We are fitting out a railway company's training hall, where crews will practise handling overhead-line parts by remote control.
We need a teleoperated two-armed work robot with gripping hands and a camera head, on its own floor stand.

1. Two robots a year.
2. Each arm lifts and holds 20 kg, both at once, with the grip 1.0 m from the shoulder.
3. The grip reaches 2.7 m above the floor and 1.05 m beyond the front of the stand, and works 80° to either side without moving the stand.
4. With 20 kg at full reach, a hand follows the operator at 0.8 m/s.
5. The hands hold parts 60 to 250 mm across. These are painted or glazed, must not be marked, and may carry traces of grease.
6. The operator feels contact on the arm as well as the hand, from 30 N at the grip.
7. The operator sees a live stereo picture that turns 80° each way, 50° up and 40° down.
8. If power fails, the arms stay put and the load stays gripped.
9. The operator stands outside a fence 3 m behind the stand and needs a stop button there. Our safety chain has two channels and includes the gate.
10. Supply is 200 V three-phase, 6 kW at work. We provide the drive cabinet and the operator's station. The cabinet has one cable for each device; power cables end in M25 hybrid plugs, signal cables in M8 plugs.
11. The stand fits a plot of 2.2 × 0.8 m on concrete that takes anchors. At rest the robot is under 3.0 m high. All up, it weighs at most 550 kg.
12. It works indoors, in the dry.

The maker is a special-machinery builder with machining, sheet-metal, welding, printing, assembly and electrical shops. It has outside suppliers for castings, mouldings, gears, heat treatment, finishing and drive components.

# The design

**What 20 kg at arm's length asks**

I set the grip 1.2 m from the shoulder's roll axis. With estimated link masses, a level arm asks 9.81 × (16 × 0.2 + 21 × 0.5 + 9 × 0.74 + 11 × 0.97 + 20 × 1.2) = 540 N m at the shoulder. The same sum at the upper elbow gives 280 N m. The worst case for the body is leaning forward with both arms out and loaded. I estimate 2370 N m at the waist, still to be tested.

**Shoulder height, and a waist that bends**

A straight arm rises to 30° from vertical, and to reach 2.7 m with it the shoulder must stand at least 2.7 − 1.2 × cos 30° = 1.66 m high. The head adds 0.73 m above the shoulder, so 3.0 m of headroom allows at most 2.27 m. I choose 1.94 m: an 800 mm frame, a 440 mm pedestal, then the column and chest.

A fixed torso would be simpler. With the shoulders square, its grip ends 0.98 m beyond the stand, short of 1.05 m. Swinging the shoulders forward would gain the rest, but tie up a joint that places the hands. Leaning 40° brings the grip to 1.19 m with the shoulders still square. The waist therefore pitches as well as turning.

**Seven joints an arm, with a double elbow**

Six joints can place a hand, but then the elbow cannot swing aside while the hand stays still. I use seven: shoulder yaw, pitch and roll, arm twist, two parallel elbows 225 mm apart, and wrist twist.

The second elbow does the work of a wrist pitch. Putting that drive beside the claw would move about 10 kg outward by 0.24 m and add 24 N m at the shoulder. Two waist axes, six fingers and three head axes bring the total to 25.

**A motor at right angles to each arm joint**

A motor in line with a strain wave reducer is the obvious drive. At 160 to 1 and 75 % efficiency it would need 540 / (160 × 0.75) = 4.5 N m, and a 60 mm motor gives 2.4 N m, or 3.8 N m in a longer size. It would also fill about 219 mm across the elbow, where the fork is 154 mm wide inside, and leave no place for the fork's second bearing.

A 5 to 1 worm stage ahead of the reducer solves both problems. At the shoulder the total is 800 to 1. With 60 % efficiency the motor gives 540 / (800 × 0.6) = 1.1 N m.

| Joint | Ratio | Rated / peak, N m | Needed, N m |
|---|---|---|---|
| Waist pitch | 1608 | 1800 / 3060 | 2370 |
| Shoulder, three axes | 800 | 819 / 1147 | 540; yaw 580 when leaning |
| Twist and both elbows | 600 | 586 / 802 | 280 |
| Wrist | 400 | 113 / 178 | 20 with the load's centre 0.1 m off axis |

The waist exceeds its rated torque when leaning fully loaded. A larger reducer would widen the column, so the controller must halve the speed there instead. At 1.67 rpm the reducer keeps (4 / 1.67) × (1800 / 2370)^(10/3) = 0.96 of its rated life. The buyer, who provides the cabinet, has still to agree to this limit.

These gears can be driven backward, so each of the 16 arm and waist motors has a 2 N m spring-applied brake. The waist asks 2370 / 1608 = 1.5 N m of it.

**Feeling force after the gears**

Motor current would be the cheapest force signal. But with 40 % lost in the gears, friction could hide 0.4 × 540 / 1.2 = 180 N at the grip. A sensor at the wrist alone would miss contact on the arm.

So a six-spoked torque sensor sits between each reducer and its link, at all 14 arm joints and the waist pitch. It is 7075 aluminium. At the waist's peak the shear at the hub end of a spoke is 3060 / (6 × 0.0465 × 30 × 11) = 33 MPa. A pilot, a round dowel and a diamond pin locate each sensor. Two round dowels would have only 0.03 mm of play to absorb hole position errors between sensor and bought reducer.

**Plates, blocks and covers for two robots a year**

Castings and moulds would need tooling for a handful of copies. The structure is 6061 plate, laser-cut and then drilled or milled where it locates something. The 13 gear cases are milled from block, so the corners of their pockets have radii of 6.5 mm or more for the cutter. The shoulder yokes are milled from 7075.

Motor housings and shafts are turned. The shell covers are printed in ASA. The stand is sawn slot profile with bolted gussets, which needs no welding fixture.

Forks carry their far cheek on a 50 × 65 × 7 bearing. The shoulder roll's bearing takes an estimated 5.7 kN at peak against a static rating of 6.1 kN. That is only 7 % on an estimate, and stronger finger drives will add weight, so the bearing isn't shown to hold. Before release its load must be worked out again, and a bearing of higher rating given room in the cheek.

**Turning the body with cables through its middle**

The reducers' hollow shafts have a 10 mm bore, too small for the trunk cables. The waist therefore turns on a crossed roller slewing ring, with a 120 mm hole through the turntable. A 20-tooth pinion drives a 110-tooth ring gear. The planetary gearbox gives 130 × 5.5 = 715 N m.

A steel block stops the swing at 93°. The ring gear runs open, which the fence makes acceptable.

Loaded and leaning, the robot would tip off a loose stand. Two rear anchors, 0.60 m behind the front edge, take at most 2370 / 0.60 / 2 = 2.0 kN each.

**Claws that hold without power**

Each claw has three fingers. A bought worm gear motor turns a 33 mm crank, and a push link moves the finger by a 40 mm lever. A tie rod curls the tip as the finger closes.

The tip force is about 30 × 40 / 33 / 0.32 = 113 N. Three tips hold 20 kg if friction reaches 196 / 339 = 0.58. NBR facings, 8 mm thick, give the grip and protect paint and glaze. With grease their friction can fall to about 0.2, and three tips then hold only 0.2 × 339 = 68 N. Holding greasy parts of 20 kg is therefore missed. It takes 450 N at each tip, so that three greasy tips hold 0.2 × 3 × 450 = 270 N whichever way the claw points. Each crank then needs 450 × 0.32 × 33 / 40 = 119 N m, four times what its gear motor gives, and the model has no such drive. Before release a self-locking worm drive of that torque must be found and given room beside each finger, with a thicker shaft and a stronger crank. The links, pins and printed tips must be checked under the higher force, and the extra weight must go into the load sums for arms and waist. The finger worm locks itself.

**Head, leads and hoses**

Three bought servo actuators carry two cameras 120 mm apart. The connector panel in the pedestal's foot has 20 M25 and four M8 sockets. Trunks hang in a loop below the pedestal, then rise through the slewing ring. A 40 mm hose feeds each arm, and leads loop outside the elbows and wrists. Their ties must let the cables slide.

**Order of building, and service**

Motors are built first, then complete joints with their oil. The stand is anchored, and the pedestal, column, chest, head, shoulders and arms follow, with the covers going on as each arm is built. Leads that begin inside a motor, a joint or a cover go in as it is built; the other cables come last.

The motor's can and encoder board come off while the brake still holds. Each worm bath has a filler and a drain plug. It has no breather, because the arm cases turn over, so the seals must stand the warm oil's pressure. This has still to be worked out and compared with the seals' limits.

Each finger's bars and core are reamed as one stack, and so are the ring gear and turntable. A spare is therefore a whole set.

**Check against the brief**

1. Two a year: met; no piece made for the robot needs a mould or casting tool.
2. 20 kg an arm at 1.0 m: the arm drives meet it by calculation at 1.2 m, but the shoulder roll's bearing isn't yet shown to hold. Leaning with both arms loaded works at half waist speed, above rated torque. A load test is still to be done.
3. Reach: met, at 2.98 m high, 1.19 m beyond the stand and 90° each way.
4. Hand speed: 0.94 m/s with the grip at 1.2 m and the motors at top speed. Motor heating at 0.8 m/s is to be tested.
5. Grip: missed for greasy parts of 20 kg, as three tips hold 68 N of the 196 N. Dry parts of that weight need friction of 0.58, still to be measured on paint and glaze; with 450 N at each tip, 196 / 1350 = 0.15 would do. The size range is met; the fingertips' gripping faces stand parallel at about 320 mm, and the tips close below 60 mm. Grip on greasy parts, and paint and glaze under the harder grip, are to be tested with the stronger finger drives.
6. Contact from 30 N: to be tested.
7. View: the angles are met, at 90° each way, 60° up and 45° down. The live stereo picture is to be tested through to the operator's station.
8. Power failure: met by calculation for the arms; not yet shown for dry parts, which stay gripped only if their friction suffices (see 5); missed for greasy parts of 20 kg, which slip with or without power. The head has no brakes and may sag.
9. Stop button: met. Its two-channel button has a 6 m lead, about 4.5 m of it beyond the stand.
10. Supply: 200 V and the plugs are met. The 6 kW draw is an estimate to be tested, since the motor ratings add up to 12 kW.
11. Plot and height: met, at 2.00 × 0.64 m and 2.67 m. Mass is estimated at 400 kg and is to be weighed; a 15 % overrun would still pass.
12. Indoor use: met, as the vented motor cans and the open ring gear need only a dry hall.

One weakness remains outside these targets: the arm joints and the waist pitch have no stop blocks, so at the shoulder pitches, arm twists and wrists only the controller protects the cables. Such blocks are still to be designed: 0.1 m from a shoulder pitch's axis they must take 1147 / 0.1 = 11.5 kN at the drive's peak, and they must clear the moving cables.

design.py (build123d, millimetres) builds the pieces and their assembly, and ends with product, the parts list, where each made piece names the folder of its shop programs. Part 1 of 5:

FILE: design.py
"""Teleoperated dual-arm work robot on its truss pedestal and display frame: 25 driven axes, 20 kg an arm."""

import math
from collections import defaultdict, namedtuple

from build123d import *


# ---- Stock plate and screws
T3, T5, T6, T8, T10, T13, T19 = 3.04, 4.76, 6.35, 7.94, 9.53, 12.7, 19.05
PITCH = {2.5: 0.45, 3: 0.5, 4: 0.7, 5: 0.8, 6: 1, 8: 1.25, 10: 1.5, 12: 1.75, 16: 1.5}
CLEARANCE = {2.5: 2.9, 3: 3.4, 4: 4.5, 5: 5.5, 6: 6.6, 8: 9, 10: 11}
HEAD = {2.5: 4.5, 3: 5.5, 4: 7, 5: 8.5, 6: 10, 8: 13, 10: 16}  # ISO 4762; a head is as high as its thread is wide
KEY = {2.5: 2, 3: 2.5, 4: 3, 5: 4, 6: 5, 8: 6, 10: 8}
LEAD_IN, PRESS, SLIP = 0.5, 0.02, 0.02
DOWEL_PLAY, PILOT_PLAY, FLOAT = 0.03, 0.06, 1  # FLOAT: how far a second bearing may slide each way on its journal
DIAMOND_LAND, DIAMOND_WIDE = 0.2, 0.8  # a diamond pin's two lands, and its width between the relieved sides, as shares of its diameter
DIAMOND_UNDER, DIAMOND_NECK = 0.01, (0.4, 1)  # its g6 head is so much under the shank; the neck between them is so much under it, and so long


def polar(radius, angle):
    return radius * math.cos(math.radians(angle)), radius * math.sin(math.radians(angle))


def circle_of(diameter, count, first=0):
    return [polar(diameter / 2, first + k * 360 / count) for k in range(count)]


def both(points):
    """The points and their mirror images across the y axis."""
    return [(s * x, y) for s in (-1, 1) for x, y in points]


# ---- Axes: heights are above the floor
DECK = 800  # top of the display frame
WAIST_Y, WAIST_Z = -125, DECK + 830
SHOULDER_X, SHOULDER_Y, SHOULDER_Z = 285, -90, DECK + 1140
SHOULDER_REACH = 405  # yaw axis to roll axis
UPPER_ARM, ELBOW_LINK = 385, 225
NECK_Y, NECK_Z = -100, DECK + 1404

Pose = namedtuple("Pose", "yaw pitch roll twist upper lower wrist")
POSE = {"left": Pose(-3, -8, 18, 7, 13, 56, -25), "right": Pose(-11, -13, 14, 20, 14, 65, -26)}
AXES = Pose("shoulder yaw", "shoulder pitch", "shoulder roll", "arm twist", "upper elbow", "lower elbow", "wrist")
HEAD_PAN = 35
TRAVEL = Pose((-25, 80), (-45, 150), (-10, 110), (-90, 90), (-40, 90), (-45, 90), (-120, 120))  # from the hanging arm

# ---- Display frame: 40-series profile with 8 mm slots
CELL, SLOT, SLOT_LIP, SLOT_WIDE, SLOT_DEEP, SLOT_FLOOR = 40, 8.2, 4.3, 20, 12.25, 11.2
SMALL_CELL = 30  # the lower rail is a 30 x 60 profile
FRAME_X, FRAME_FRONT, FRAME_BACK = 1000, -275, 305  # half width; centre lines of the long rails
FRAME_SPLIT, BEARER_X, CROSS_SILL_X = 640, 205, 800
FRAME_SPAN = FRAME_BACK - FRAME_FRONT - CELL
POST_X = (FRAME_SPLIT - CELL / 2, FRAME_SPLIT + CELL / 2, FRAME_X - CELL / 2)
POST_LENGTH = DECK - 3 * CELL
HANGER_X, HANGER_LENGTH = (140, 530), 150
ARCH, KNEE, GUSSET_LAND, GUSSET_SCREW = 90, 50, 11, 9  # legs of the two gussets; the screw stands 9 from a leg's end
SPLICE_X = 30
SPLICE_HOLES = both([(SPLICE_X, -CELL / 2), (SPLICE_X, CELL / 2)])
STRAP_X, JOINT_PLATE_X, JOINT_PLATE_HOLES = 40, 275, both([(20, -SMALL_CELL / 2), (20, SMALL_CELL / 2)])
RAIL_SINK, FLAT_HEAD = 11, 18  # ISO 10642 M8 heads seat in the profile's core

# ---- Pedestal
PEDESTAL_X, PEDESTAL_Y, PEDESTAL_H = 245, 250, 440
INSIDE_X, INSIDE_Y = PEDESTAL_X - T13, PEDESTAL_Y - T13
END_H, SIDE_H = PEDESTAL_H - T13, PEDESTAL_H - T19  # the top plate lies on the walls, on the end walls with a rebate
CORNER_SCREWS = [12 + 80 * k for k in range(6)]  # heights
FOOT_EDGE_SCREWS = (-205, -20, 20, 205)  # along a side wall, into the foot plate
SIDE_TOP_SCREWS, END_TOP_SCREWS = (-190, -95, 0, 95, 190), (-222, -14, 0, 14, 222)  # down through the top plate
FOOT_SCREWS = both([(BEARER_X, -150), (BEARER_X, 150)])
PEDESTAL_WINDOWS = [([(14, 416), (200, 416), (107, 328)], 8), ([(214, 412), (214, 319), (120, 319)], 8), ([(192, 285), (217, 285), (217, 40), (52, 40)], 12)]
DECK_WINDOW = [(215, 105), (215, 215), (105, 215), (105, 105)]  # leaves spokes 210 wide: 70 MPa at full reach
PEDESTAL_POCKET, PEDESTAL_RELIEF = [(84, 296), (154, 296), (86, 150)], 8
FACE_THREADS, SMALL_FACE_THREADS = both([(50, 132), (50, 277)]), [(0, 303), *both([(56, 303), (75, 277), (75, 205), (75, 132)])]
PANEL_Y, PANEL_SIZE, PANEL_SCREWS = 157, (440, 150), both([(208, 95), (208, 180), (70, 223)])  # the connector panel lies on the foot plate
PANEL_COLUMNS, PANEL_ROWS, PANEL_THREAD = (24, 72, 120, 168), (105, 147, 189), 22
PANEL_SIGNALS = both([(x, PANEL_ROWS[2]) for x in PANEL_COLUMNS[::2]])  # the cameras, the home switch and the stop button
PANEL_SOCKETS = [p for y in PANEL_ROWS for p in both([(x, y) for x in PANEL_COLUMNS]) if p not in PANEL_SIGNALS]
STOP_BOX, STOP_GLAND_Z, STOP_BOX_AT, STOP_COIL_AT, STOP_COIL_R = (68, 68, 53), 14, (-100, 640), (-420, 500), 140  # the operator takes it out of the barrier on its 6 m lead
MAIN_EARTH, MAIN_LUG = (-205, -50), (1.7, 5.5, 18)  # on the foot plate; the lug's palm, barrel and reach

# ---- Turntable
SLEW_BORE, SLEW_SPLIT, SLEW_OD, SLEW_H, SLEW_STEP = 160, 228, 295, 45, 10
SLEW_INNER_SCREWS, SLEW_OUTER_SCREWS = circle_of(184, 8, 22.5), circle_of(270, 8, 22.5)
SLEW_SEAT = 2  # each ring is centred in a milled seat
TABLE_Z, TABLE_D, CABLE_BORE, FOOT_SINK = DECK + PEDESTAL_H + SLEW_H - 2 * SLEW_SEAT, 526, 120, 5
TABLE_WINDOWS = [[(168, -125), (205, -105), (232, -45), (232, 45), (205, 105), (168, 100)], [(20, -160), (140, -160), (105, -205), (45, -232), (20, -232)], [(102, 150), (165, 150), (102, 208)]]
MODULE, RING_TEETH, PINION_TEETH, BACKLASH, RING_BORE = 5, 110, 20, 0.2, 486
RING_SCREWS, RING_DOWELS = circle_of(506, 8, 22.5), circle_of(506, 2)
# Two lobes in the ring gear's bore meet a block at the ends of the swing. The long one covers the home switch on one side of zero only,
# so the switch tells which way home lies, and changes once, at zero
LOBE_BORE, YAW_STOP = 448, 93
BLOCK_ANGLE, BLOCK_R, BLOCK_L, BLOCK_H, BLOCK_SCREWS = 100, 217, 60, 38, (-17, 17)
HOME_R, HOME_L, HOME_GAP = 231, 75, 2
HOME_AT = polar(HOME_R, BLOCK_ANGLE + YAW_STOP + math.degrees(math.asin(BLOCK_L / 2 / HOME_R)))
PINION_ANGLE, PINION_W, PINION_BORE, PINION_KEY = 20, 25, 25, (8, 3.3)
PINION_AT = polar(MODULE * (RING_TEETH + PINION_TEETH) / 2, PINION_ANGLE)
GEARBOX_D, GEARBOX_L, GEARBOX_FLANGE, GEARBOX_PILOT = 80, 125, 90, 60
GEARBOX_SCREWS, SUN_Z, SUN_L = circle_of(100, 4, 45), -16, 56
BRACKET_HALF, BRACKET_H, BRACKET_LEG, BRACKET_SCREWS, BRACKET_Z = 75, 48, 16, (-62, 62), PEDESTAL_H - 37
BRACKET_DOWELS = (-45, 45)  # they keep the gears in mesh
BRACKET_EAR, BRACKET_EAR_SCREWS = 103, (-93, 93)  # into the top plate's edge

# ---- Waist column: y and height above the turntable
COLUMN_X, COLUMN_Z = 69, TABLE_Z + T19  # inner faces of the cheeks; their foot
DRUM_AT = (WAIST_Y, WAIST_Z - COLUMN_Z)
COLUMN_FEET = (-70, 60, 175)
COLUMN_GUSSET_Y, COLUMN_GUSSET_W, COLUMN_GUSSET_H = (-95, 120), 87, 127
COLUMN_GUSSET_FOOT, COLUMN_GUSSET_SCREWS = 62, (25, 70)
WEB_H, WEB_SCREWS = 112, (20, 92)
WEBS = [((-116, 0), 0), ((-116, 114), 31), ((318, 170), -15)]  # foot and forward lean of each web
COLUMN_OUTLINE = [(-118, 0), (205, 0), (205, 60, 30), (330, 160, 20), (372, 320, 25), (300, 372, 25), (-100, 420), (-215, 274), (-118, 113, 40)]
COLUMN_WINDOWS = [[(-62, 45), (90, 45), (20, 175), (-62, 175)], [(150, 70), (270, 185), (62, 185)], [(25, 220), (180, 220), (60, 365), (25, 365)], [(225, 220), (300, 220), (322, 310), (280, 342), (115, 355)]]
DRUM_POCKETS = [[(-45, -55), (-32, -88), (32, -88), (45, -55)], [(58, -45), (90, -30), (90, 30), (58, 45)]]
DRUM_SCREWS, TRUNNION_LEAD = circle_of(160, 4, 45), 36
DRUM_SEAM = 90  # from the drive cheek

# ---- Chest: y and height above the waist axis
CHEST_X = 122  # inner faces of the orange plates
WALL_X = CHEST_X + T19  # inner faces of the dark shoulder walls
CHEST_OUTLINE = [(-190, -88, 25), (-302, 192, 30), (-316, 280, 30), (-316, 432, 20), (-188, 680, 12), (-90, 680, 20), (60, 600, 30), (230, 470, 30), (230, 150, 30), (-40, -98, 40)]
CHEST_WINDOWS = [[(-240, 228), (-240, 420), (-190, 538), (-25, 538), (-25, 228)], [(3, 228), (3, 565), (183, 440), (183, 228)], [(-205, 105), (-228, 180), (210, 180), (-15, -25), (-40, 105)]]
CHEST_POCKET, CHEST_RELIEF, CHEST_NOTCHES = [(-202, 616), (-177, 664), (-94, 664), (-4, 616)], 12, [(-306, 215, 9), (-306, 452, -27)]  # a notch: its place, and the slope of the edge
WALL_OUTLINE = [(-185, -70, 15), (-278, 190, 30), (-278, 425, 30), (-205, 590, 15), (40, 590, 15), (222, 455, 30), (270, 60, 40), (200, -80, 40)]
WALL_WINDOWS, WALL_SINK = [[(-178, 130), (-178, 520), (-2, 520), (-2, 130)], [(45, 190), (45, 535), (180, 425), (180, 190)], [(85, -52), (183, -52), (242, 62), (232, 145), (85, 145)], [(-150, -48), (-30, -48), (-30, 14), (-150, 14)]], 8.2
WALL_SCREWS = [(-214, 75), (-248, 160), (-262, 330), (-215, 530), (45, 570), (205, 440), (205, 170), (60, 18)]
TIES = {"Neck plate": ((NECK_Y - 75, NECK_Z - WAIST_Z - T19), 0, 150, T19), "Chest floor": ((-235, 198), 0, 330, T13), "Chest back": ((212, 215), 90, 200, T13)}  # corner, slope, length, thickness
TIE_INSET = 25  # of the two screws from the ends of a cross plate's edge
BIB_Y, BIB_Z, BIB_FACE, BIB_R = -314, 335, 100, 4  # front and middle of the bib's upright facet
BIB_TOP, BIB_LOW = (62, 19), (88, 9)  # length and rake of the other two facets
BIB_EAR, BIB_EAR_W, BIB_RELIEF, BIB_NOTCH = 36, 80, 9, (70, 36, 14)
BIB_SCREWS = [(BIB_Y + 26, BIB_Z - 25), (BIB_Y + 26, BIB_Z + 25)]

# ---- Shoulder shelves: about the yaw axis
SHELF_ROOT = WALL_X + T13 - SHOULDER_X
SHELF_HALF, SHELF_NOSE = 112, 105
LOW_SHELF_Z, TOP_SHELF_Z = DECK + 866, DECK + 1392
SHELF_SCREWS = (-45, 45)
RIB_LONG, RIB_HIGH, RIB_TIP, RIB_HEEL, RIB_Y, STRUT_Y = 165, 86, 6, 24, SHELF_HALF - T10 / 2, 80
RIB_SLOPE = math.degrees(math.atan2(RIB_HIGH - RIB_TIP, RIB_LONG - RIB_HEEL))
STRUT_COVER_L, STRUT_COVER_SCREWS = 138, (-45, 5, 55)
SHELF_POCKETS, SHELF_RELIEF = [[(-104, -64), (-38, -64), (-38, 64), (-104, 64)], [(38, -42), (92, -42), (92, 42), (38, 42)], *([(-30, s * 38), (44, s * 38), (44, s * 97), (-30, s * 97)] for s in (-1, 1))], 14  # under the trim
RIB_WALL_SCREW, RIB_SHELF_SCREWS = 55, (35, 100)
TRIM_SCREWS, EYE_BOLTS = [(55, -55), (55, 55)], [(-50, -78), (-50, 78)]

# ---- Servo motor: z runs back from its flange
MOTOR_D, MOTOR_SQUARE, MOTOR_FLANGE_D, MOTOR_FLANGE_T, MOTOR_BODY = 74, 76, 99, 8, 72
NOSE_D = 40
RING_GROOVE_D, RING_GROOVE_W, RING_GROOVE_Z = 36.8, 2.7, -12  # squeezes an O-ring 36 x 2 by a fifth
MOTOR_SCREWS, SHIELD_SCREWS, CAN_SCREWS, BRAKE_SCREWS = circle_of(90, 4, 45), circle_of(67, 3, 90), circle_of(67, 3, 30), circle_of(45, 3, 90)
STATOR_D, STATOR_BORE, STATOR_Z, STACK, WINDING, ROTOR_BORE = 60, 42, 12, 50, 5, 24
WINDING_D, WINDING_ROOM, WINDING_AIR = 55.5, 59, 3  # the potted end turns stand 1.75 from the wall, and 3 from floor and shield
TAIL_BEARING_Z = STATOR_Z + STACK + WINDING + WINDING_AIR
NOSE_SEAL_Z, TAIL_SEAT_Z = -44, TAIL_BEARING_Z + 8.2  # the tail bearing floats in its seat
NOSE_JOURNAL, SEAL_LAND, TAIL_JOURNAL = 15.01, 18, 12.01  # under a seal, the land is hardened and ground
SHIELD_T, CAN_D, CAN_L, CAN_LID, CAN_WALL = 10, 76, 54, 4, 1.5  # 17 between encoder board and socket, for plug and wires
CAN_VENTS = [polar(32, a) for a in range(10, 360, 20) if a % 120 != 30]
BRAKE_Z, BRAKE_D, BRAKE_L, BRAKE_POST = MOTOR_BODY + SHIELD_T, 52, 22, 6
WORM_FLAT, BRAKE_FLAT = 5, 4
LEAD_HOLE, EARTH_ANGLE, EARTH_R, LUG_T, LUG_BARREL = (0, -25.5), 180, 30.5, 1.2, (0, -6.5, 8)
SOCKET_M, SOCKET_H, PLUG_AXIS, PLUG_L, PLUG_H = 16, 12, 20, 32, 30
BUS_SOCKETS, BUS_THREAD, BUS_PLUG_H = both([(16, 16)]), 8, 32  # M8 x 1 sockets for the joint's encoder, torque sensor and fan
MAGNET_D, MAGNET_H, MAGNET_SEAT, AIR = 6, 2.5, 6.1, 2.5  # AIR: magnet to board
HOLDER_L, HOLDER_SPIGOT_L, HOLDER_SEAT_L = 5, 4, 4.5  # the magnet's holder on the motor shaft
SHAFT_END = BRAKE_Z + BRAKE_L + BRAKE_POST - AIR - HOLDER_L


class Motor(namedtuple("Motor", "name stator rotor stack nose tip")):
    """nose, tip: how far housing and shaft reach beyond the flange. A long nose carries a worm, and is sealed against its oil."""
    extra = property(lambda m: m.stack - STACK)
    bearing = property(lambda m: 3 - m.nose)
    sealed = property(lambda m: m.nose > -NOSE_SEAL_Z)


ARM_MOTOR = Motor("Motor", "Stator", "Rotor", STACK, 57, 107)
WAIST_MOTOR = Motor("Waist motor", "Waist stator", "Waist rotor", 80, 57, 107)
YAW_MOTOR = Motor("Yaw motor", "Stator", "Rotor", STACK, 10, 40)

# ---- Boards
BOARD_T, ENCODER_SIZE, ENCODER_SCREWS = 1.6, (52, 22), [(-22.5, 0), (22.5, 0)]
AMPLIFIER_D, AMPLIFIER_PLUG, AMPLIFIER_SCREWS = 32, 11.3, [(-12.5, 0), (12.5, 0)]
AMPLIFIER_LIFT = 0.5  # nylon washers keep its tracks off the sensor
PLUG_ROOM_D, PLUG_ROOM_H = 36, 6  # for the amplifier's plugs and wires, in a link that covers it

# ---- Gear cases: z runs from the top face to the output, the worm lies at +y
CASE_HALF, CASE_LOW, CASE_R = 85, -42, 10
WORM_OFFSET, WORM_L, WHEEL_W, WORM_BACKLASH = 50, 36, 20, 0.1
OIL_PLUG_M, OIL_PLUG_L, OIL_THREAD = 10, 8, 11  # DIN 906 M10 x 1
CASE_DOWEL, CASE_DOWEL_L, CASE_DOWEL_OUT = 10, 20, 9  # two in each flat take the torque: 11 kN each at the peak
CASE_TOP = WORM_OFFSET + MOTOR_SQUARE / 2
WHEEL_ROOM, WHEEL_FLOOR, INPUT_D, INPUT_KEY, INPUT_END_D, CASE_SEAL = 82, 14, 20, 6, 17, (35, 7)
BATH_RING_D, BATH_CORD, BATH_RECESS = 90, 2.5, 1.4  # an O-ring 85 x 2.5 in the mouth of the wheel's room, which the reducer squeezes by a quarter
POCKET_D, POCKET_DEEP = 58, 9
IDLER, WAIST_IDLER = (50, 65, 7), (40, 68, 15)  # 6810 and 6008
Cap = namedtuple("Cap", "name d t gap screws m screw number bearing")  # gap: the case's back to the bearing
CAP = Cap("Case cap", 76, 5, 10, circle_of(67, 3, 90), 4, 12, 6810, IDLER)
TRUNNION = Cap("Waist trunnion", 106, 12, CHEST_X - COLUMN_X, circle_of(90, 6), 6, 25, 6008, WAIST_IDLER)
ROD_D, ROD_SPIGOT, ROD_SPIGOT_L, ROD_BUSH = 7.938, 6, 8, (8, 10, 8)
BLIND_WORM_BORE = 112
CASE_POCKET, CASE_NOTCH = [(47, -36), (63, -36), (63, 25), (47, 25)], (66, 76)
TONGUE_HALF, TONGUE_END, TONGUE_SCREW, TONGUE_PLAY = 70, 112, 101, 0.06
TONGUE_POCKET, TONGUE_THREADS = (-65, 84, 74, 28), both([(20, 76)])  # the pocket in its end: z, width, height, depth
WRIST_CASE_SCREWS = both([(40, -30), (40, 30)])


class Sensor(namedtuple("Sensor", "name d t web grip spoke hub rim hub_circle hub_m hub_screw dowel dowel_l rim_circle rim_m rim_count rim_dowel lead hub_angles", defaults=[6, 90, 20, range(30, 360, 60)])):
    """grip: what the hub's screws clamp; spoke: its width; rim_dowel, lead: the angles of the rim's dowels and of the lead's holes. Hub and rim have two dowels each; the hub's second is a diamond pin."""
    hub_screws = property(lambda s: [polar(s.hub_circle / 2, a) for a in s.hub_angles])
    hub_dowels = property(lambda s: circle_of(s.hub_circle, 2))
    window = property(lambda s: (s.hub / 2 + 0.5, s.rim / 2 - 1.5))

    def rim_dowels(self, turned=0):
        return circle_of(self.rim_circle, 2, self.rim_dowel + turned)


SMALL_SENSOR = Sensor("Small torque sensor", 116, 14, 7, 7, 12, 58, 84, 44, 6, 16, 6, 16, 100, 8)
MIDDLE_SENSOR = Sensor("Middle torque sensor", 150, 18, 11, 9, 16, 82, 110, 64, 8, 20, 8, 20, 130, 8)
LARGE_SENSOR = Sensor("Large torque sensor", 160, 20, 12, 9, 22, 92, 120, 72, 10, 25, 10, 20, 140, 10)  # the level arm's 735 N m of tilt bends a spoke to 63 MPa
WAIST_SENSOR = Sensor("Waist torque sensor", 160, 20, 12, 9, 30, 92, 120, 72, 10, 25, 12, 24, 140, 10, 12, 15, 10, [a for a in range(0, 360, 30) if a % 90])  # at 3060 N m: 35 MPa of bending, 29 of shear
PILOT, RIM_FILLET, GAUGE_ANGLES = 1.7, 1.2, (0, 180)  # opposite half bridges add up torque, and cancel tilt and side load
SENSOR_TURN, WAIST_SENSOR_TURN = Pose(90, 180, 120, 120, -60, 60, {"left": 0, "right": 120}), -60  # on its reducer, so that its lead leaves the right way
PILOT_D, HUB_POSITION = INPUT_D + 6.9, 0.05  # HUB_POSITION: the zone in which the pilot and each hub dowel's hole lie
SLEEVE_BORE, SLEEVE_D, SLEEVE_L = 3, 5, 22


class Stage(namedtuple("Stage", "name module starts teeth")):
    """A right-hand involute worm and its wheel, in an oil bath; the module is the axial one."""
    ratio = property(lambda w: w.teeth // w.starts)
    lead = property(lambda w: math.pi * w.module * w.starts)
    angle = property(lambda w: math.degrees(math.atan(w.module * w.starts / (2 * WORM_OFFSET - w.module * w.teeth))))
    normal = property(lambda w: w.module * math.cos(math.radians(w.angle)))


ARM_STAGE, WAIST_STAGE = Stage("Worm", 2.5, 6, 30), Stage("Waist worm", 2.25, 4, 32)


class Gear(namedtuple("Gear", "name d flange circle m screw body deep back lift rise sensor stage ratio rated peak speed cap motor", defaults=[CAP, ARM_MOTOR])):
    """A reducer and its case. deep: of its body in the case; back: the case's height; lift: a plate under its flange; rise: seat to output face."""
    seat = property(lambda g: g.body + 0.12)
    seat_floor = property(lambda g: -g.deep - 0.5)
    bath_ring = property(lambda g: g.name in ("Large", "Waist"))  # a motor screw's hole opens into so wide a seat, so the oil is shut in below it
    worm = property(lambda g: -g.deep - 23)
    face = property(lambda g: g.lift + g.rise + g.sensor.t)
    screws = property(lambda g: [p for p in circle_of(g.circle, 12) if p[0] > -CASE_HALF] if g.name == "Waist" else circle_of(g.circle, 6, 30))  # none where the case has a flat
    side_screws = property(lambda g: [(76, -11), (-30, -g.deep - 16), (-30, 12 - g.back), (0, 12 - g.back)])
    side_dowels = property(lambda g: [(58, -11), (-30, -(g.deep + g.back + 4) / 2)])
    rod = property(lambda g: g.lift + g.rise - PILOT + g.back - POCKET_DEEP - AIR)


SMALL = Gear("Small", 115, 9, 102, 5, 25, 88, 27, 88, T5, 21, SMALL_SENSOR, ARM_STAGE, 80, 113, 178, 90)
MIDDLE = Gear("Middle", 170, 12, 154, 8, 25, 138, 37, 98, 0, 28, MIDDLE_SENSOR, ARM_STAGE, 120, 586, 802, 60)
LARGE = Gear("Large", 190, 14, 174, 8, 30, 156, 43, 109, 0, 31, LARGE_SENSOR, ARM_STAGE, 160, 819, 1147, 45)
WAIST = Gear("Waist", 204, 10, 178, 8, 45, 156, 55, 2 * COLUMN_X, T19, CHEST_X - COLUMN_X - T19 - WAIST_SENSOR.t, WAIST_SENSOR, WAIST_STAGE, 201, 1800, 3060, 20, TRUNNION, WAIST_MOTOR)
# Leaning with both arms out and loaded asks 2370 N m of the waist: the controller then halves its speed, which keeps the reducer's life.

# ---- Shoulder: about the crossing of its yaw and pitch axes
YAW_FOOT = 43
YAW_CASE_Z = LOW_SHELF_Z + T19 + YAW_FOOT + LARGE.face - SHOULDER_Z
YOKE_BASE, YOKE_EAR, YOKE_EAR_L, YOKE_W = 22, 14, 22, 166
PITCH_CASE_X = SHOULDER_REACH - TONGUE_END - YOKE_BASE - LARGE.face
ROLL_CASE_Y = CASE_HALF - LARGE.face  # the upper arm's cheeks lie on the twist case's flats
YOKE_SCREWS = (-25, -55, -85)  # below the roll case's top face
CROWN_Z, CROWN_HALF = 140, 48  # the plate that ties the two shoulder plates together
CROWN_SCREWS, CROWN_DOWELS, HUB_SCREWS = (-20, 20), (-38, 38), circle_of(84, 4, 45)
HUB_D, HUB_BORE, HUB_SPIGOT = 120, 64, 70
Flutes = namedtuple("Flutes", "count floor wide deep")  # open pockets round a drum; floor: their inner radius
FOOT_FLUTES, HUB_FLUTES = Flutes(12, 65, 20, 33), Flutes(8, 40, 28, 44)
BOX_X, BOX_SIZE, BOX_DEEP, BOX_SKIRT, COVER_WALL = 122, (194, 256), 22, 5.5, 3
BOX_SCREWS = [(BOX_X + s * 48, t * 86) for s in (-1, 1) for t in (-1, 1)]
BOX_NOTCH, BOX_TAB, BOX_SCOOP = [(60, -22), (80, -38), (80, 38), (60, 22)], (74, 24, 16), 24  # the tab: its place, length and width
BOX_VENTS = [(x, y, 30, 90) for x, y in both([(60, -53), (60, 53)])] + [(0, y, 50, 0) for y in (-86, 86)]  # place, length, direction
SHOULDER_FAN, SHOULDER_PLATE_X = (-8, 20), -56
THROAT_R, THROAT_NOTCH = 25, 11  # the back plate's inside corner beside the yaw motor, and its notch in the cover's skirt
FAN, FAN_T, FAN_FOOT, FAN_SCREWS = 50, 8, 2, both([(20, -20), (20, 20)])
DRUM_COVER_R, DRUM_COVER_Z, DRUM_COVER_SCREWS = 101, (-140, 158), [(-47, -45), (-47, 105)]

# ---- Upper arm: x outward, y up from the roll axis
TWIST_CASE_Z = -223
ARM_NOSE = 84
ARM_OUTLINE = [(-80, 0), (-72, -150), (-45, TWIST_CASE_Z), (88, TWIST_CASE_Z), (92, -125), (80, 0)]
ARM_DRIVE_OUTLINE = [*ARM_OUTLINE[:3], (15, TWIST_CASE_Z), (27, TWIST_CASE_Z - 12), (106, TWIST_CASE_Z - 12), (106, -112), (80, 0)]  # closed round the twist motor
ARM_COVER_SCREWS, ARM_COVER_RIB, BADGE_RIM = [(-48, -110), (79, -100)], [(40, -55), (56, -100), (57, -146)], 4
ARM_COVER_DEEP, BADGE_H, BADGE_AF, BADGE_BORE = 18, 14, 108, 52
BADGE_SCREWS = circle_of(80, 3, 90)
ARM_COVER_RIM = [(-38, 90), (38, 90), (90, 38), (112, -120), (100, -223), (-52, -223), (-79, -152), (-90, -20), (-90, 38)]
ARM_COVER_FACE = [(-28, 66), (28, 66), (70, 28), (100, -122), (91, -217), (-44, -217), (-52, -146), (-62, -20), (-62, 28)]
ARM_COVER_ROOM = [(-36, 86), (36, 86), (86, 36), (108, -120), (96.5, -224), (-48, -224), (-75, -151), (-86, -20), (-86, 36)]
ARM_COVER_CEILING = [(-26, 63), (26, 63), (67, 27), (97, -122), (89, -224), (-42, -224), (-50, -146), (-59, -20), (-59, 27)]
ARM_COVER_WALL = [(102, -48), (112, -120), (100, -223), (96.6, -223), (108, -120), (98.4, -48)]
PORT_AT, PORT_D, PORT_BORE = (55, -178), 58, 36

# ---- Elbow forks: y runs from the elbow axis to the cross plate
FORK_INSIDE = MIDDLE.face + MIDDLE.back + CAP.gap
FORK_HALF, FORK_LONG = 76, UPPER_ARM + TWIST_CASE_Z - MIDDLE.face
ELBOW_CASE_X = FORK_INSIDE / 2 - MIDDLE.face
FORK_SCREWS = [(x, FORK_LONG - T19 / 2) for x in (-66, -50, 50, 66)]
FORK_COVER_DEEP, RING_D, RING_HOLE, RING_SCREW_AT = 12, 104, 54, circle_of(80, 3, 90)
ELBOW_RIB, ELBOW_RIB_Z, ELBOW_RIB_SCREWS = (ELBOW_LINK + 30, 20), -14, (-70, 70)
ELBOW_POCKET = [(46, 101), (78, 101), (78, 113), (46, 145)]
ELBOW_RECESS, ELBOW_HOLES = (50, 3), (-102, 0, 102)  # in the link's front, between and beside the fans
WRIST_CASE_Z = -FORK_LONG - SMALL.back
WRIST_PLATE = [(-92, -72), (92, -72), (92, 98), (-92, 98)]
BELL_FLANGE, BELL_H, BELL_D, BELL_SCREWS = 4, 26, (134, 124), both([(72, -52), (72, 78)])

# ---- Claw: x is radial, y runs along the hand from its flange
CLAW_GAP, CLAW_FLANGE, CLAW_LUG, PALM_Y, PALM_T, PALM_TOP = 40, 10, 35, 160, 20, 236
ROOT, CRANK_AXIS, TIE_ANCHOR = (75, 215), (75, 95), (67, 224)
PHALANX, TIP_LONG, LEVER, LEVER_ANGLE, HEEL = 185, 142, 40, -44, polar(45, -113)
CRANK, PUSH_LINK = 33, ROOT[1] - CRANK_AXIS[1]
FINGER_OPEN, TIP_OPEN, FINGER_TRAVEL = 62, 47, (-34, 66)  # from the hand's axis; closing is positive
CLAW_PLATE_SCREWS = [(34, 23), (66, 23), (40, PALM_Y + PALM_T / 2)]
FINGER_BOX, FINGER_BOX_T, FINGER_MOTOR, FINGER_SHAFT, FINGER_FLAT = 68, 40, (36, 135), 12, 4.5
CRANK_BUSH = (14, 8)  # carries the end of the gear motor's shaft in the far claw plate
FINGER_BOX_SCREWS = [(CRANK_AXIS[0] + x, CRANK_AXIS[1] + y) for x, y in ((-26, -26), (-26, 26), (26, 26))]
DRIVER_AT, DRIVER_SIZE = (182, 127), (130, 50, 24)
DRIVER_SCREWS = [(DRIVER_AT[0] + x, DRIVER_AT[1] + 18) for x in (-55, 55)]
DRIVER_PLUG, DRIVER_PLUG_H, DRIVER_SOCKET = (150, 118), 12, (128, 118)
PAD_X = 58
PIN, BUSH, CORE_PINS, PAD_SCREWS, TIP_SCREWS = 8, (12, 18), (75, 135), (PAD_X - 27, PAD_X + 27), (60, 84)
FACING, PAD_T, PAD_SINK, PALM_PAD_T, PALM_PAD_SCREWS, PALM_SEAM = 8, 10, 4.5, 14, [(0, -11), (0, 11)], 1  # FACING: the rubber on all that grips
FINGERTIP_ROWS = [(36, 46, -16), (48, 54, -22), (100, 56, -26), (TIP_LONG, 44, 2)]  # along, width, back
TIP_FRONT, TIP_RAKE = 14, 10  # its flat front at the first row, and its slope
DISTAL_T, TANG = 18.4, (96, 10)
TIE_PIN = 7  # DIN 923 M5 shoulder screw

# ---- Junction boxes, with glands in the sides as (x, y, z from the middle, direction, diameter), outlets in the lid and sensor sockets on top
Junction = namedtuple("Junction", "wide high deep foot glands outlets screws sockets")
HOSE_D, GLAND_L, OUTLET_D, OUTLET_L = 40, 22, 18, 12  # the corrugated hose is drawn smooth
GLAND_PITCH = 21
TRUNKS = [(s, column, row) for row in (0, 1) for s in (-1, 1) for column in range(4)] + [(-1, 0, 2), (1, 0, 2), (-1, 1, 2)]  # side and place on the panel: 14 motors, 2 hands, 2 cameras, the head
CHEST_BOX = Junction(190, 140, 70, 20, [(95, 0, 0, 0, 50), (-95, 0, 0, 180, 50), *((s * (column + 0.5) * GLAND_PITCH, -70, (row - 1) * GLAND_PITCH, -90, OUTLET_D) for s, column, row in [*TRUNKS, (1, 1, 2)])],
                     [(0, 45), (-20, -45), *both([(66, 45), (66, 15), (66, -15), (26, 45)])], both([(86, -61), (86, 61)]), [])
ARM_BOX, ARM_BOX_AT = Junction(64, 84, 60, 10, [(32, 0, 0, 0, 50)], both([(13, -22), (13, 0), (13, 22)]), both([(25, -35), (25, 35)]), [(-14, 14), (0, 0), (14, -14)]), (-25, -150)

# ---- Head
SERVO, SERVO_L, PAN_L, HORN = 42, 72, 108, 3
SERVO_SCREWS, HORN_SCREWS = circle_of(44, 4, 45), circle_of(24, 4, 45)
SERVO_SIDE_SCREWS = both([(15, -18), (15, 18)])
BRACKET_R = 6
NECK_HUB_D = 42
Bracket = namedtuple("Bracket", "wide rise reach")  # rise: axis to the foot's outer face; reach: the foot's length
PAN_BRACKET, ROLL_BRACKET, TILT_BRACKET = Bracket(70, 72, 72), Bracket(70, 80, 72), Bracket(60, 80, 72)
CAMERA_X, CAMERA_D, CAMERA_H, BAR_SCREWS = 60, 48, 56, [(-12, 0), (12, 0)]


# ======== Features that many pieces share

Drilling = namedtuple("Drilling", "at along d depth tap sink pitch", defaults=[0])  # tap: depth of thread; sink: diameter and depth of the counterbore, or depth 0 for a countersink
DRILLINGS, SECTIONS = [], []  # holes and turned sections as they are drawn, for the hole charts and the lathe
DOWN = (Align.CENTER, Align.CENTER, Align.MAX)
UP = (Align.CENTER, Align.CENTER, Align.MIN)


def level(z):
    return Plane.XY.offset(z)


def under(z):
    """The underside at z, with x as it is and y turned over."""
    return Plane((0, 0, z), x_dir=(1, 0, 0), z_dir=(0, 0, -1))


def over(points):
    return [(x, -y) for x, y in points]


def cut_holes(places, steps):
    with Locations(*places):
        for d, depth in steps:
            if depth:
                Cylinder(d / 2, depth, align=DOWN, mode=Mode.SUBTRACT)
            else:
                Cone(0, d / 2, d / 2, align=DOWN, mode=Mode.SUBTRACT)


def places_on(plane, points):
    return [plane.location * Pos(*p) for p in points]


def drilled(plane, points, d, depth, sink=None):
    places = places_on(plane, points)
    cut_holes(places, [(d, depth), *([sink] if sink else [])])
    DRILLINGS.extend(Drilling(p.position, -plane.z_dir, d, depth, 0, sink) for p in places)


def cleared(plane, points, m, depth, sunk=0):
    """Clearance holes for screws of size m, counterbored so deep."""
    drilled(plane, points, CLEARANCE[m], depth, (HEAD[m] + 1, sunk) if sunk else None)


def tapped(plane, points, m, thread, through=False, pitch=None, depth=None):
    """Threads of size m; a blind one is drilled two pitches deeper, or to its depth."""
    pitch = pitch or PITCH[m]
    places, depth = places_on(plane, points), depth or thread + (0 if through else 2 * pitch)
    cut_holes(places, [(m, thread)] if depth == thread else [(m, thread), (m - pitch, depth)])
    DRILLINGS.extend(Drilling(p.position, -plane.z_dir, m, depth, thread, None, pitch) for p in places)


def dowelled(plane, points, d, depth, tight=False):
    """Reamed holes that dowels slip into, or are pressed into."""
    drilled(plane, points, d - PRESS if tight else d + DOWEL_PLAY, depth)


def edge(point, angle, thickness):
    """A plate's edge at point, which faces toward angle; its x runs along the edge, in the plate's middle."""
    return Plane((*point, thickness / 2), x_dir=(*polar(1, angle + 90), 0), z_dir=(*polar(1, angle), 0))


def along(values):
    return [(v, 0) for v in values]


def shape(corners, radius=0, mode=Mode.ADD):
    """A polygon in the open sketch; a third number rounds its corner."""
    points = [c[:2] for c in corners]
    turning = sum(a[0] * b[1] - b[0] * a[1] for a, b in zip(points, points[1:] + points[:1]))
    face = Face(Wire.make_polygon(points if turning > 0 else points[::-1]))
    for corner in corners:
        if r := corner[2] if len(corner) > 2 else radius:
            face = face.fillet_2d(r, [face.vertices().sort_by_distance((*corner[:2], 0))[0]])
    add(face, mode=mode)


def discs(points, d, mode=Mode.ADD):
    with Locations(*points):
        Circle(d / 2, mode=mode)


def pockets(z, outlines, radius, depth):
    """Pockets from the height z, upward if the depth is positive."""
    with BuildSketch(level(z)) as plan:
        for outline in outlines:
            shape(outline, radius)
    extrude(plan.sketch, amount=depth, mode=Mode.SUBTRACT)


def turn(point, angle):
    return tuple(Vector(*point).rotate(Axis.Z, angle))[:2]


def section(*corners):
    """Half the section of a turned piece: (diameter, z), and a chamfer as the third number."""
    points = []
    for before, corner, after in zip(corners[-1:] + corners[:-1], corners, corners[1:] + corners[:1]):
        here = Vector(corner[0] / 2, corner[1])
        ends = [here + (Vector(c[0] / 2, c[1]) - here).normalized() * corner[2] for c in (before, after)] if len(corner) > 2 else [here]
        points += [(round(p.X, 4), round(p.Y, 4)) for p in ends]
    SECTIONS.append(points)
    return Plane.XZ * Face(Wire.make_polygon(points))


def ring(bore, d, z0, z1, edges=0):
    """The section of a plain ring."""
    cut = (edges,) if edges else ()
    return section((bore, z0, *(cut if bore else ())), (d, z0, *cut), (d, z1, *cut), (bore, z1, *(cut if bore else ())))


def bearing_seat(z, centre=(0, 0), bearing=IDLER):
    """The idler bearing's seat in a plate whose inner face is z = 0 and whose outer face is z."""
    _, d, wide = bearing
    with Locations(centre):
        Cylinder((d - PRESS) / 2, wide, align=UP, mode=Mode.SUBTRACT)
        Cone((d - PRESS) / 2 + LEAD_IN, (d - PRESS) / 2, LEAD_IN, align=UP, mode=Mode.SUBTRACT)
        Cylinder(d / 2 - 2, z, align=UP, mode=Mode.SUBTRACT)


def mirrored(part):
    """The other hand of a piece, with its hole chart."""
    flip = lambda v: Vector(-v.X, v.Y, v.Z)
    DRILLINGS[:] = [h._replace(at=flip(h.at), along=flip(h.along)) for h in DRILLINGS]
    return mirror(part, Plane.YZ)


def facets(*tiers):
    """A faceted body through (z, corners) tiers."""
    return Solid.make_loft([Wire.make_polygon([(*p, z) for p in corners]) for z, corners in tiers], ruled=True)


def octagon(centre, w, h, cut):
    x, y = centre
    return [(x + a, y + b) for a, b in ((w / 2 - cut, -h / 2), (w / 2, cut - h / 2), (w / 2, h / 2 - cut), (w / 2 - cut, h / 2), (cut - w / 2, h / 2), (-w / 2, h / 2 - cut), (-w / 2, cut - h / 2), (cut - w / 2, -h / 2))]


# ======== Display frame


def profile_outline(cells, cell=CELL):
    """The outline of a slot profile one or two cells high."""
    slot = [(-SLOT / 2, 0), (-SLOT / 2, SLOT_LIP), (-SLOT_WIDE / 2, SLOT_LIP), (-SLOT_WIDE / 2, SLOT_DEEP - (SLOT_WIDE - SLOT_FLOOR) / 2), (-SLOT_FLOOR / 2, SLOT_DEEP)]
    slot += [(-u, v) for u, v in reversed(slot)]
    points = []
    for k, (wide, high) in enumerate([(1, cells), (cells, 1)] * 2):
        w, h = wide * CELL / 2, high * CELL / 2
        side = [(2 - w, -h), *((CELL * (i + 0.5) - w + u, v - h) for i in range(wide) for u, v in slot), (w - 2, -h)]
        c, s = polar(cell / CELL, 90 * k)
        points += [(round(c * x - s * y, 3), round(s * x + c * y, 3)) for x, y in side]
    return points


def profile_voids(cells, cell=CELL):
    corners = [octagon(at, 7.4, 7.4, 1.6) for at in both([(CELL / 2 - 5, s * (cells * CELL / 2 - 5)) for s in (-1, 1)])]
    return [[(x * cell / CELL, y * cell / CELL) for x, y in void] for void in corners + [octagon((0, 0), 34, 20, 7)] * (cells - 1)]


def profile(length, cells, cell=CELL):
    """A length of profile along x, about its middle."""
    with BuildSketch(Plane.YZ.offset(-length / 2)) as cross:
        shape(profile_outline(cells, cell))
        for void in profile_voids(cells, cell):
            shape(void, mode=Mode.SUBTRACT)
    extrude(cross.sketch, amount=length)


def end_face(length, way):
    return Plane((way * length / 2, 0, 0), x_dir=(0, 0, 1), z_dir=(way, 0, 0))


def rail_side(way=-1):
    return Plane((0, way * CELL / 2, 0), x_dir=(1, 0, 0), z_dir=(0, way, 0))


def core_threads(plane, points, m=6, cell=CELL):
    """Threads right through the profile's core, under a slot."""
    slot = SLOT_DEEP * cell / CELL
    tapped(plane.offset(-slot), points, m, cell - 2 * slot + 3, through=True)


def core_seats(plane, points, depth):
    """A countersunk M8 head goes in through the slot's lips and seats in the core."""
    drilled(plane, points, FLAT_HEAD, RAIL_SINK + 0.3)
    with Locations(*places_on(plane.offset(-RAIL_SINK - 0.3), points)):
        Cone(0, FLAT_HEAD / 2, 0.3 * FLAT_HEAD, align=DOWN, mode=Mode.SUBTRACT)  # the drill's point
    drilled(plane.offset(-RAIL_SINK), points, CLEARANCE[8], depth - RAIL_SINK, (FLAT_HEAD, 0))


def make_centre_rail():
    with BuildPart() as rail:
        profile(2 * FRAME_SPLIT, 2)
        core_seats(level(CELL), both(along([POST_X[0], *HANGER_X])), 2 * CELL)
        core_seats(rail_side(), both([(BEARER_X, -CELL / 2), (BEARER_X, CELL / 2)]), CELL)
        core_threads(rail_side(), both([(FRAME_SPLIT + x, z) for x, z in SPLICE_HOLES if x < 0]))
        core_threads(level(CELL), both(along([FRAME_SPLIT - STRAP_X])))
    return rail.part


def make_wing_rail():
    length = FRAME_X - FRAME_SPLIT
    with BuildPart() as rail:
        profile(length, 2)
        core_seats(level(CELL), both(along([(length - CELL) / 2])), 2 * CELL)
        core_threads(under(-CELL), both(along([length / 2 - CELL - ARCH + GUSSET_SCREW])))
        core_threads(rail_side(), both([(length / 2 - SPLICE_X, -CELL / 2), (length / 2 - SPLICE_X, CELL / 2)]))
        core_threads(level(CELL), both(along([length / 2 - STRAP_X])))
    return rail.part


def make_side_rail():
    with BuildPart() as rail:
        profile(FRAME_SPAN, 2)
        core_threads(under(-CELL), both(along([FRAME_SPAN / 2 - KNEE + GUSSET_SCREW])))
    return rail.part


def make_bearer():
    """Lies under the pedestal"""
    with BuildPart() as rail:
        profile(FRAME_SPAN, 2)
        for way in (-1, 1):
            tapped(end_face(FRAME_SPAN, way), along((-CELL / 2, CELL / 2)), 8, 22)
        core_threads(level(CELL), along(y - (FRAME_FRONT + FRAME_BACK) / 2 for x, y in FOOT_SCREWS if x > 0), 8)
    return rail.part


def make_post():
    with BuildPart() as post:
        profile(POST_LENGTH, 1)
        for way in (-1, 1):
            tapped(end_face(POST_LENGTH, way), [(0, 0)], 8, 26)
        for plane, leg in ((level(CELL / 2), ARCH), (rail_side(), KNEE)):
            core_threads(plane, along([POST_LENGTH / 2 - leg + GUSSET_SCREW]))
    return post.part


def make_hanger():
    with BuildPart() as post:
        profile(HANGER_LENGTH, 1)
        for way in (-1, 1):
            tapped(end_face(HANGER_LENGTH, way), [(0, 0)], 8, 26)
        core_threads(level(CELL / 2), along([KNEE - GUSSET_SCREW - HANGER_LENGTH / 2]))
    return post.part


def knee_places():
    """Each small gusset's corner and the way that its foot points."""
    return [(s * x + way * CELL / 2, way) for s in (-1, 1) for x in HANGER_X for way in (-1, 1) if x == HANGER_X[0] or way != s]


def make_lower_rail():
    with BuildPart() as rail:
        profile(2 * HANGER_X[1] + CELL, 2, SMALL_CELL)
        cleared(under(-SMALL_CELL), both(along(HANGER_X)), 8, 2 * SMALL_CELL)
        core_threads(level(SMALL_CELL), along(x + way * (KNEE - GUSSET_SCREW) for x, way in knee_places()), cell=SMALL_CELL)
        core_threads(rail_side().offset((SMALL_CELL - CELL) / 2), both(about((JOINT_PLATE_X, 0), JOINT_PLATE_HOLES)), cell=SMALL_CELL)
    return rail.part


def make_sill():
    """On the floor"""
    with BuildPart() as rail:
        profile(2 * FRAME_X, 1)
        core_seats(under(-CELL / 2), both(along(POST_X)), CELL)
        core_seats(rail_side(), both(along([CROSS_SILL_X])), CELL)
        drilled(level(CELL / 2), both(along([CROSS_SILL_X + 80])), 9, CELL)  # for floor anchors
    return rail.part


def make_cross_sill():
    with BuildPart() as rail:
        profile(FRAME_SPAN, 1)
        for way in (-1, 1):
            tapped(end_face(FRAME_SPAN, way), [(0, 0)], 8, 22)
    return rail.part


def frame_gusset(leg):
    with BuildPart() as gusset:
        with BuildSketch():
            shape([(0, 0), (leg, 0), (leg, GUSSET_LAND), (GUSSET_LAND, GUSSET_LAND, leg - 2 * GUSSET_SCREW - GUSSET_LAND), (GUSSET_LAND, leg), (0, leg)])
        extrude(amount=T19)
        cleared(edge((leg - GUSSET_SCREW, GUSSET_LAND), 90, T19), [(0, 0)], 6, GUSSET_LAND)
        cleared(edge((GUSSET_LAND, leg - GUSSET_SCREW), 0, T19), [(0, 0)], 6, GUSSET_LAND)
    return gusset.part


def make_arch_gusset():
    return frame_gusset(ARCH)


def make_knee_gusset():
    return frame_gusset(KNEE)


def frame_plate(long, wide, t, holes):
    with BuildPart() as plate:
        with BuildSketch():
            RectangleRounded(long, wide, 3)
        extrude(amount=t)
        cleared(level(t), holes, 6, t)
    return plate.part


def make_splice_plate():
    return frame_plate(2 * SPLICE_X + 20, 2 * CELL - 4, T5, SPLICE_HOLES)


def make_splice_strap():
    return frame_plate(2 * STRAP_X + 16, CELL - 4, T3, both(along([STRAP_X])))

def make_joint_plate():
    return frame_plate(68, 2 * SMALL_CELL - 6, T3, JOINT_PLATE_HOLES)


# ======== Pedestal


def end_screws():
    return both([(PEDESTAL_X - T13 / 2, z) for z in CORNER_SCREWS])


def pedestal_end():
    """Front and back wall: x across, y up."""
    with BuildSketch() as wall:
        Rectangle(2 * PEDESTAL_X, END_H, align=(Align.CENTER, Align.MIN))
        for s in (-1, 1):
            for window, r in PEDESTAL_WINDOWS:
                shape([(s * x, y) for x, y in window], r, Mode.SUBTRACT)
        shape([(0, 408), (-84, 319), (84, 319)], 9, Mode.SUBTRACT)
        shape([(-62, 104), (62, 104), (27, 42), (-27, 42)], 10, Mode.SUBTRACT)
        shape([(-42, 131, 26), (42, 131, 26), (42, 261, 41), (-42, 261, 41)], mode=Mode.SUBTRACT)
    extrude(wall.sketch, amount=T13)
    pockets(T13, [[(s * x, y) for x, y in PEDESTAL_POCKET] for s in (-1, 1)], 8, -PEDESTAL_RELIEF)
    cleared(level(T13), end_screws(), 6, T13, 6.5)


def make_pedestal_end():
    with BuildPart() as wall:
        pedestal_end()
        tapped(level(T13), FACE_THREADS, 8, T13, through=True)
        tapped(level(T13), SMALL_FACE_THREADS, 6, T13, through=True)
        tapped(edge((0, END_H), 90, T13), along(END_TOP_SCREWS), 6, 15)
    return wall.part


def make_pedestal_side():
    with BuildPart() as wall:
        with BuildSketch():
            Rectangle(2 * INSIDE_Y, SIDE_H, align=(Align.CENTER, Align.MIN))
            for s in (-1, 1):
                shape([(s * 205, 50), (s * 205, 370), (s * 22, 210)], 12, Mode.SUBTRACT)
                shape([(-186, 210 + s * 176), (186, 210 + s * 176), (0, 210 + s * 20)], 12, Mode.SUBTRACT)
        extrude(amount=T13)
        for s in (-1, 1):
            tapped(edge((s * INSIDE_Y, 0), 90 - s * 90, T13), along(s * z for z in CORNER_SCREWS), 6, 16)
        cleared(level(T13), [(y, T19 / 2) for y in FOOT_EDGE_SCREWS], 8, T13)
        tapped(edge((0, SIDE_H), 90, T13), along(SIDE_TOP_SCREWS), 6, 18)
        tapped(level(T13), [(PINION_AT[1] + y, BRACKET_Z) for y in BRACKET_SCREWS], 8, T13, through=True)
    return wall.part


def block_screws():
    return [turn((BLOCK_R + T19 / 2, y), BLOCK_ANGLE) for y in BLOCK_SCREWS]


def side_top_screws():
    return both([(INSIDE_X + T13 / 2, y) for y in SIDE_TOP_SCREWS])


def end_top_screws():
    return [(x, s * (INSIDE_Y + T13 / 2)) for s in (-1, 1) for x in END_TOP_SCREWS]


def make_pedestal_top():
    with BuildPart() as plate:
        with BuildSketch():
            Rectangle(2 * PEDESTAL_X, 2 * PEDESTAL_Y)
            Circle(CABLE_BORE / 2 + 10, mode=Mode.SUBTRACT)
            for s in (-1, 1):
                for t in (-1, 1):
                    shape([(s * x, t * y) for x, y in DECK_WINDOW], 20, Mode.SUBTRACT)
        extrude(amount=T19)
        with Locations((0, -PEDESTAL_Y), (0, PEDESTAL_Y)):
            Box(2 * PEDESTAL_X, 2 * T13, END_H - SIDE_H, align=UP, mode=Mode.SUBTRACT)
        revolve(ring(SLEW_BORE - PILOT_PLAY, SLEW_SPLIT + 2, T19 - SLEW_SEAT, T19), Axis.Z, mode=Mode.SUBTRACT)
        cleared(level(T19 - SLEW_SEAT), SLEW_INNER_SCREWS, 10, T19 - SLEW_SEAT)
        cleared(level(T19), block_screws(), 10, T19)
        cleared(level(T19), side_top_screws() + end_top_screws(), 6, T19)
        drilled(level(T19), [HOME_AT], 12.5, T19)
        side = edge((PEDESTAL_X, PINION_AT[1]), 0, T19)
        tapped(side, along(BRACKET_EAR_SCREWS), 8, 21)
        dowelled(side, along(BRACKET_DOWELS), 8, 12, tight=True)
    return plate.part


def make_yaw_stop():
    """Stands on its lower edge"""
    with BuildPart() as block:
        with BuildSketch():
            shape([(-BLOCK_L / 2, 0), (BLOCK_L / 2, 0), (BLOCK_L / 2, BLOCK_H, 2), (-BLOCK_L / 2, BLOCK_H, 2)])
        extrude(amount=T19)
        tapped(edge((0, 0), -90, T19), along(BLOCK_SCREWS), 10, 19)
    return block.part


def make_pedestal_foot():
    with BuildPart() as plate:
        with BuildSketch():
            Rectangle(2 * INSIDE_X, 2 * INSIDE_Y)
            RectangleRounded(2 * BEARER_X - 22, 2 * INSIDE_Y - 44, 20, mode=Mode.SUBTRACT)
        extrude(amount=T19)
        cleared(level(T19), FOOT_SCREWS, 8, T19)
        tapped(level(T19), [MAIN_EARTH, *PANEL_SCREWS], 6, T19, through=True)
        for s in (-1, 1):
            tapped(edge((s * INSIDE_X, 0), 90 - s * 90, T19), along(FOOT_EDGE_SCREWS), 8, 20)
    return plate.part


def make_connector_panel():
    """One socket for each cable; the cabinet's cables plug in from below"""
    with BuildPart() as panel:
        with BuildSketch():
            with Locations((0, PANEL_Y)):
                RectangleRounded(*PANEL_SIZE, 8)
            discs(PANEL_SOCKETS, 25.2, Mode.SUBTRACT)
            discs([p for p in FOOT_SCREWS if p[1] > 0], 16, Mode.SUBTRACT)
        extrude(amount=T5)
        cleared(level(T5), PANEL_SCREWS, 6, T5)
        tapped(level(T5), PANEL_SIGNALS, 8, T5, through=True, pitch=1)
    return panel.part


def make_yaw_bracket():
    """Carries the yaw gearbox: about the pinion's axis, z from its underside."""
    wall = PEDESTAL_X - PINION_AT[0]
    with BuildPart() as bracket:
        with BuildSketch():
            half = [(62, BRACKET_HALF, 8), (wall + BRACKET_LEG, BRACKET_HALF, CASE_R), (wall + BRACKET_LEG, BRACKET_EAR, 2), (wall, BRACKET_EAR, 0)]
            shape(half + [(x, -y, r) for x, y, r in reversed(half)])
            Circle(GEARBOX_PILOT / 2, mode=Mode.SUBTRACT)
        extrude(amount=BRACKET_H)
        with BuildSketch():
            with Locations((wall + BRACKET_LEG, 0)):
                Rectangle(200, 200, align=(Align.MIN, Align.CENTER))
            Rectangle(200, GEARBOX_FLANGE + 2)
        extrude(amount=BRACKET_H - T19, mode=Mode.SUBTRACT)
        cleared(level(BRACKET_H), GEARBOX_SCREWS, 6, T19)
        cleared(Plane.YZ.offset(wall + BRACKET_LEG), [(y, BRACKET_Z + BRACKET_H - PEDESTAL_H) for y in BRACKET_SCREWS] + [(y, BRACKET_H - T19 / 2) for y in BRACKET_EAR_SCREWS], 8, BRACKET_LEG)
        dowelled(Plane((wall, 0, BRACKET_H - T19 / 2), x_dir=(0, 1, 0), z_dir=(-1, 0, 0)), along(BRACKET_DOWELS), 8, 12)
    return bracket.part


# ======== Waist


def gear_teeth(teeth, module=MODULE, backlash=BACKLASH, helix=0):
    """The cross section of an involute gear, 20 degrees, with a tooth on the x axis."""
    slant = math.cos(math.radians(helix))
    pitch = module * teeth / 2 / slant
    base, tip, root = pitch * math.cos(math.atan(math.tan(math.radians(20)) / slant)), pitch + module, pitch - 1.25 * module
    involute = lambda r: math.tan(a := math.acos(min(base / r, 1))) - a
    half = lambda r: math.degrees((math.pi * module / 2 - backlash) / slant / 2 / pitch + involute(pitch) - involute(r))
    start, edges = max(base, root), []
    for k in range(teeth):
        at = lambda r, s, k=k: polar(r, 360 * k / teeth + s * half(r))
        for s in (-1, 1):
            edges.append(Edge.make_three_point_arc(at(start, s), at(pitch, s), at(tip, s)))
            if root < base:
                edges.append(Edge.make_line(at(root, s), at(start, s)))
        edges += [Edge.make_line(at(tip, -1), at(tip, 1)), Edge.make_line(at(root, 1), at(root, -1, k + 1))]
    return Face(Wire(edges))


def ring_bore():
    """The ring gear's bore, with its long and its short lobe."""
    half = BLOCK_L / 2
    with BuildSketch() as bore:
        Circle(RING_BORE / 2)
        shape([turn(p, BLOCK_ANGLE + YAW_STOP) for p in ((-65, half), (250, half), (250, 250), (-65, 250))], mode=Mode.SUBTRACT)
        shape([turn(p, BLOCK_ANGLE - YAW_STOP) for p in ((0, -half), (250, -half), (250, -half - 30), (0, -half - 30))], mode=Mode.SUBTRACT)
        Circle(LOBE_BORE / 2)
    return bore.face()


def make_ring_gear():
    """It runs open, so the robot works behind a barrier."""
    bore = ring_bore()
    with BuildPart() as gear:
        with BuildSketch():
            add(gear_teeth(RING_TEETH))
            add(bore, mode=Mode.SUBTRACT)
        extrude(amount=T19)
        cleared(level(T19), RING_SCREWS, 8, T19)
        dowelled(level(T19), RING_DOWELS, 8, T19)
    return gear.part


def make_pinion():
    with BuildPart() as gear:
        with BuildSketch() as teeth:
            add(gear_teeth(PINION_TEETH))
            fillet([v for v in teeth.vertices() if Vector(v).length < MODULE * (PINION_TEETH / 2 - 1.2)], 2.6)  # as the hob leaves the roots
            Circle(PINION_BORE / 2, mode=Mode.SUBTRACT)
            Rectangle(PINION_BORE / 2 + PINION_KEY[1], PINION_KEY[0], align=(Align.MIN, Align.CENTER), mode=Mode.SUBTRACT)  # DIN 6885 keyway
        extrude(amount=PINION_W)
    return gear.part


def column_feet():
    return both([(COLUMN_X + T19 / 2, y) for y in COLUMN_FEET] + [(COLUMN_X + T19 + COLUMN_GUSSET_FOOT, y) for y in COLUMN_GUSSET_Y])


def make_turntable():
    with BuildPart() as table:
        with BuildSketch():
            Circle(TABLE_D / 2)
            Circle(CABLE_BORE / 2, mode=Mode.SUBTRACT)
            for s in (-1, 1):
                for window in TABLE_WINDOWS:
                    shape([(s * x, y) for x, y in window], 12, Mode.SUBTRACT)
            with Locations((0, 196)):
                RectangleRounded(108, 68, 12, mode=Mode.SUBTRACT)
        extrude(amount=T19)
        revolve(ring(SLEW_SPLIT - 2, SLEW_OD + PILOT_PLAY, 0, SLEW_SEAT), Axis.Z, mode=Mode.SUBTRACT)
        tapped(level(T19), SLEW_OUTER_SCREWS, 10, T19 - SLEW_SEAT, through=True)
        tapped(level(T19), RING_SCREWS, 8, T19, through=True)
        dowelled(under(0), RING_DOWELS, 8, T19, tight=True)
        cleared(under(0), over(column_feet()), 8, T19, FOOT_SINK)
    return table.part


def web_screws():
    return [(y - (s * math.sin(math.radians(lean))) + T13 / 2 * math.cos(math.radians(lean)), z + s * math.cos(math.radians(lean)) + T13 / 2 * math.sin(math.radians(lean))) for (y, z), lean in WEBS for s in WEB_SCREWS]


def column_cheek(bore):
    """x runs back, y up from the turntable."""
    with BuildSketch() as cheek:
        shape(COLUMN_OUTLINE)
        discs([DRUM_AT], WAIST.d + 6)
        discs([DRUM_AT], bore, Mode.SUBTRACT)
        for window in COLUMN_WINDOWS:
            shape(window, 12, Mode.SUBTRACT)
    extrude(cheek.sketch, amount=T19)
    tapped(edge((0, 0), -90, T19), along(COLUMN_FEET), 8, 20)
    cleared(level(T19), web_screws(), 6, T19)
    cleared(level(T19), [(y, z) for y in COLUMN_GUSSET_Y for z in COLUMN_GUSSET_SCREWS], 6, T19)


def about(centre, points):
    return [(centre[0] + x, centre[1] + y) for x, y in points]


def make_column_drive_cheek():
    with BuildPart() as cheek:
        column_cheek(WAIST.body + 0.6)
        cleared(level(T19), about(DRUM_AT, [(-x, y) for x, y in WAIST.screws]), 8, T19)
    return cheek.part


def make_column_idler_cheek():
    with BuildPart() as cheek:
        column_cheek(TRUNNION.d + 2)
        cleared(level(T19), about(DRUM_AT, DRUM_SCREWS), 8, T19)
    return cheek.part


def make_column_web():
    with BuildPart() as web:
        with BuildSketch():
            Rectangle(2 * COLUMN_X, WEB_H, align=(Align.CENTER, Align.MIN))
            for s in (-1, 1):
                shape([(s * 46, 24), (s * 46, WEB_H - 24), (s * 9, WEB_H / 2)], 5, Mode.SUBTRACT)
                shape([(-42, WEB_H / 2 + s * 44), (42, WEB_H / 2 + s * 44), (0, WEB_H / 2 + s * 9)], 5, Mode.SUBTRACT)
        extrude(amount=T13)
        for s in (-1, 1):
            tapped(edge((s * COLUMN_X, 0), 90 - s * 90, T13), along(s * z for z in WEB_SCREWS), 6, 14)
    return web.part
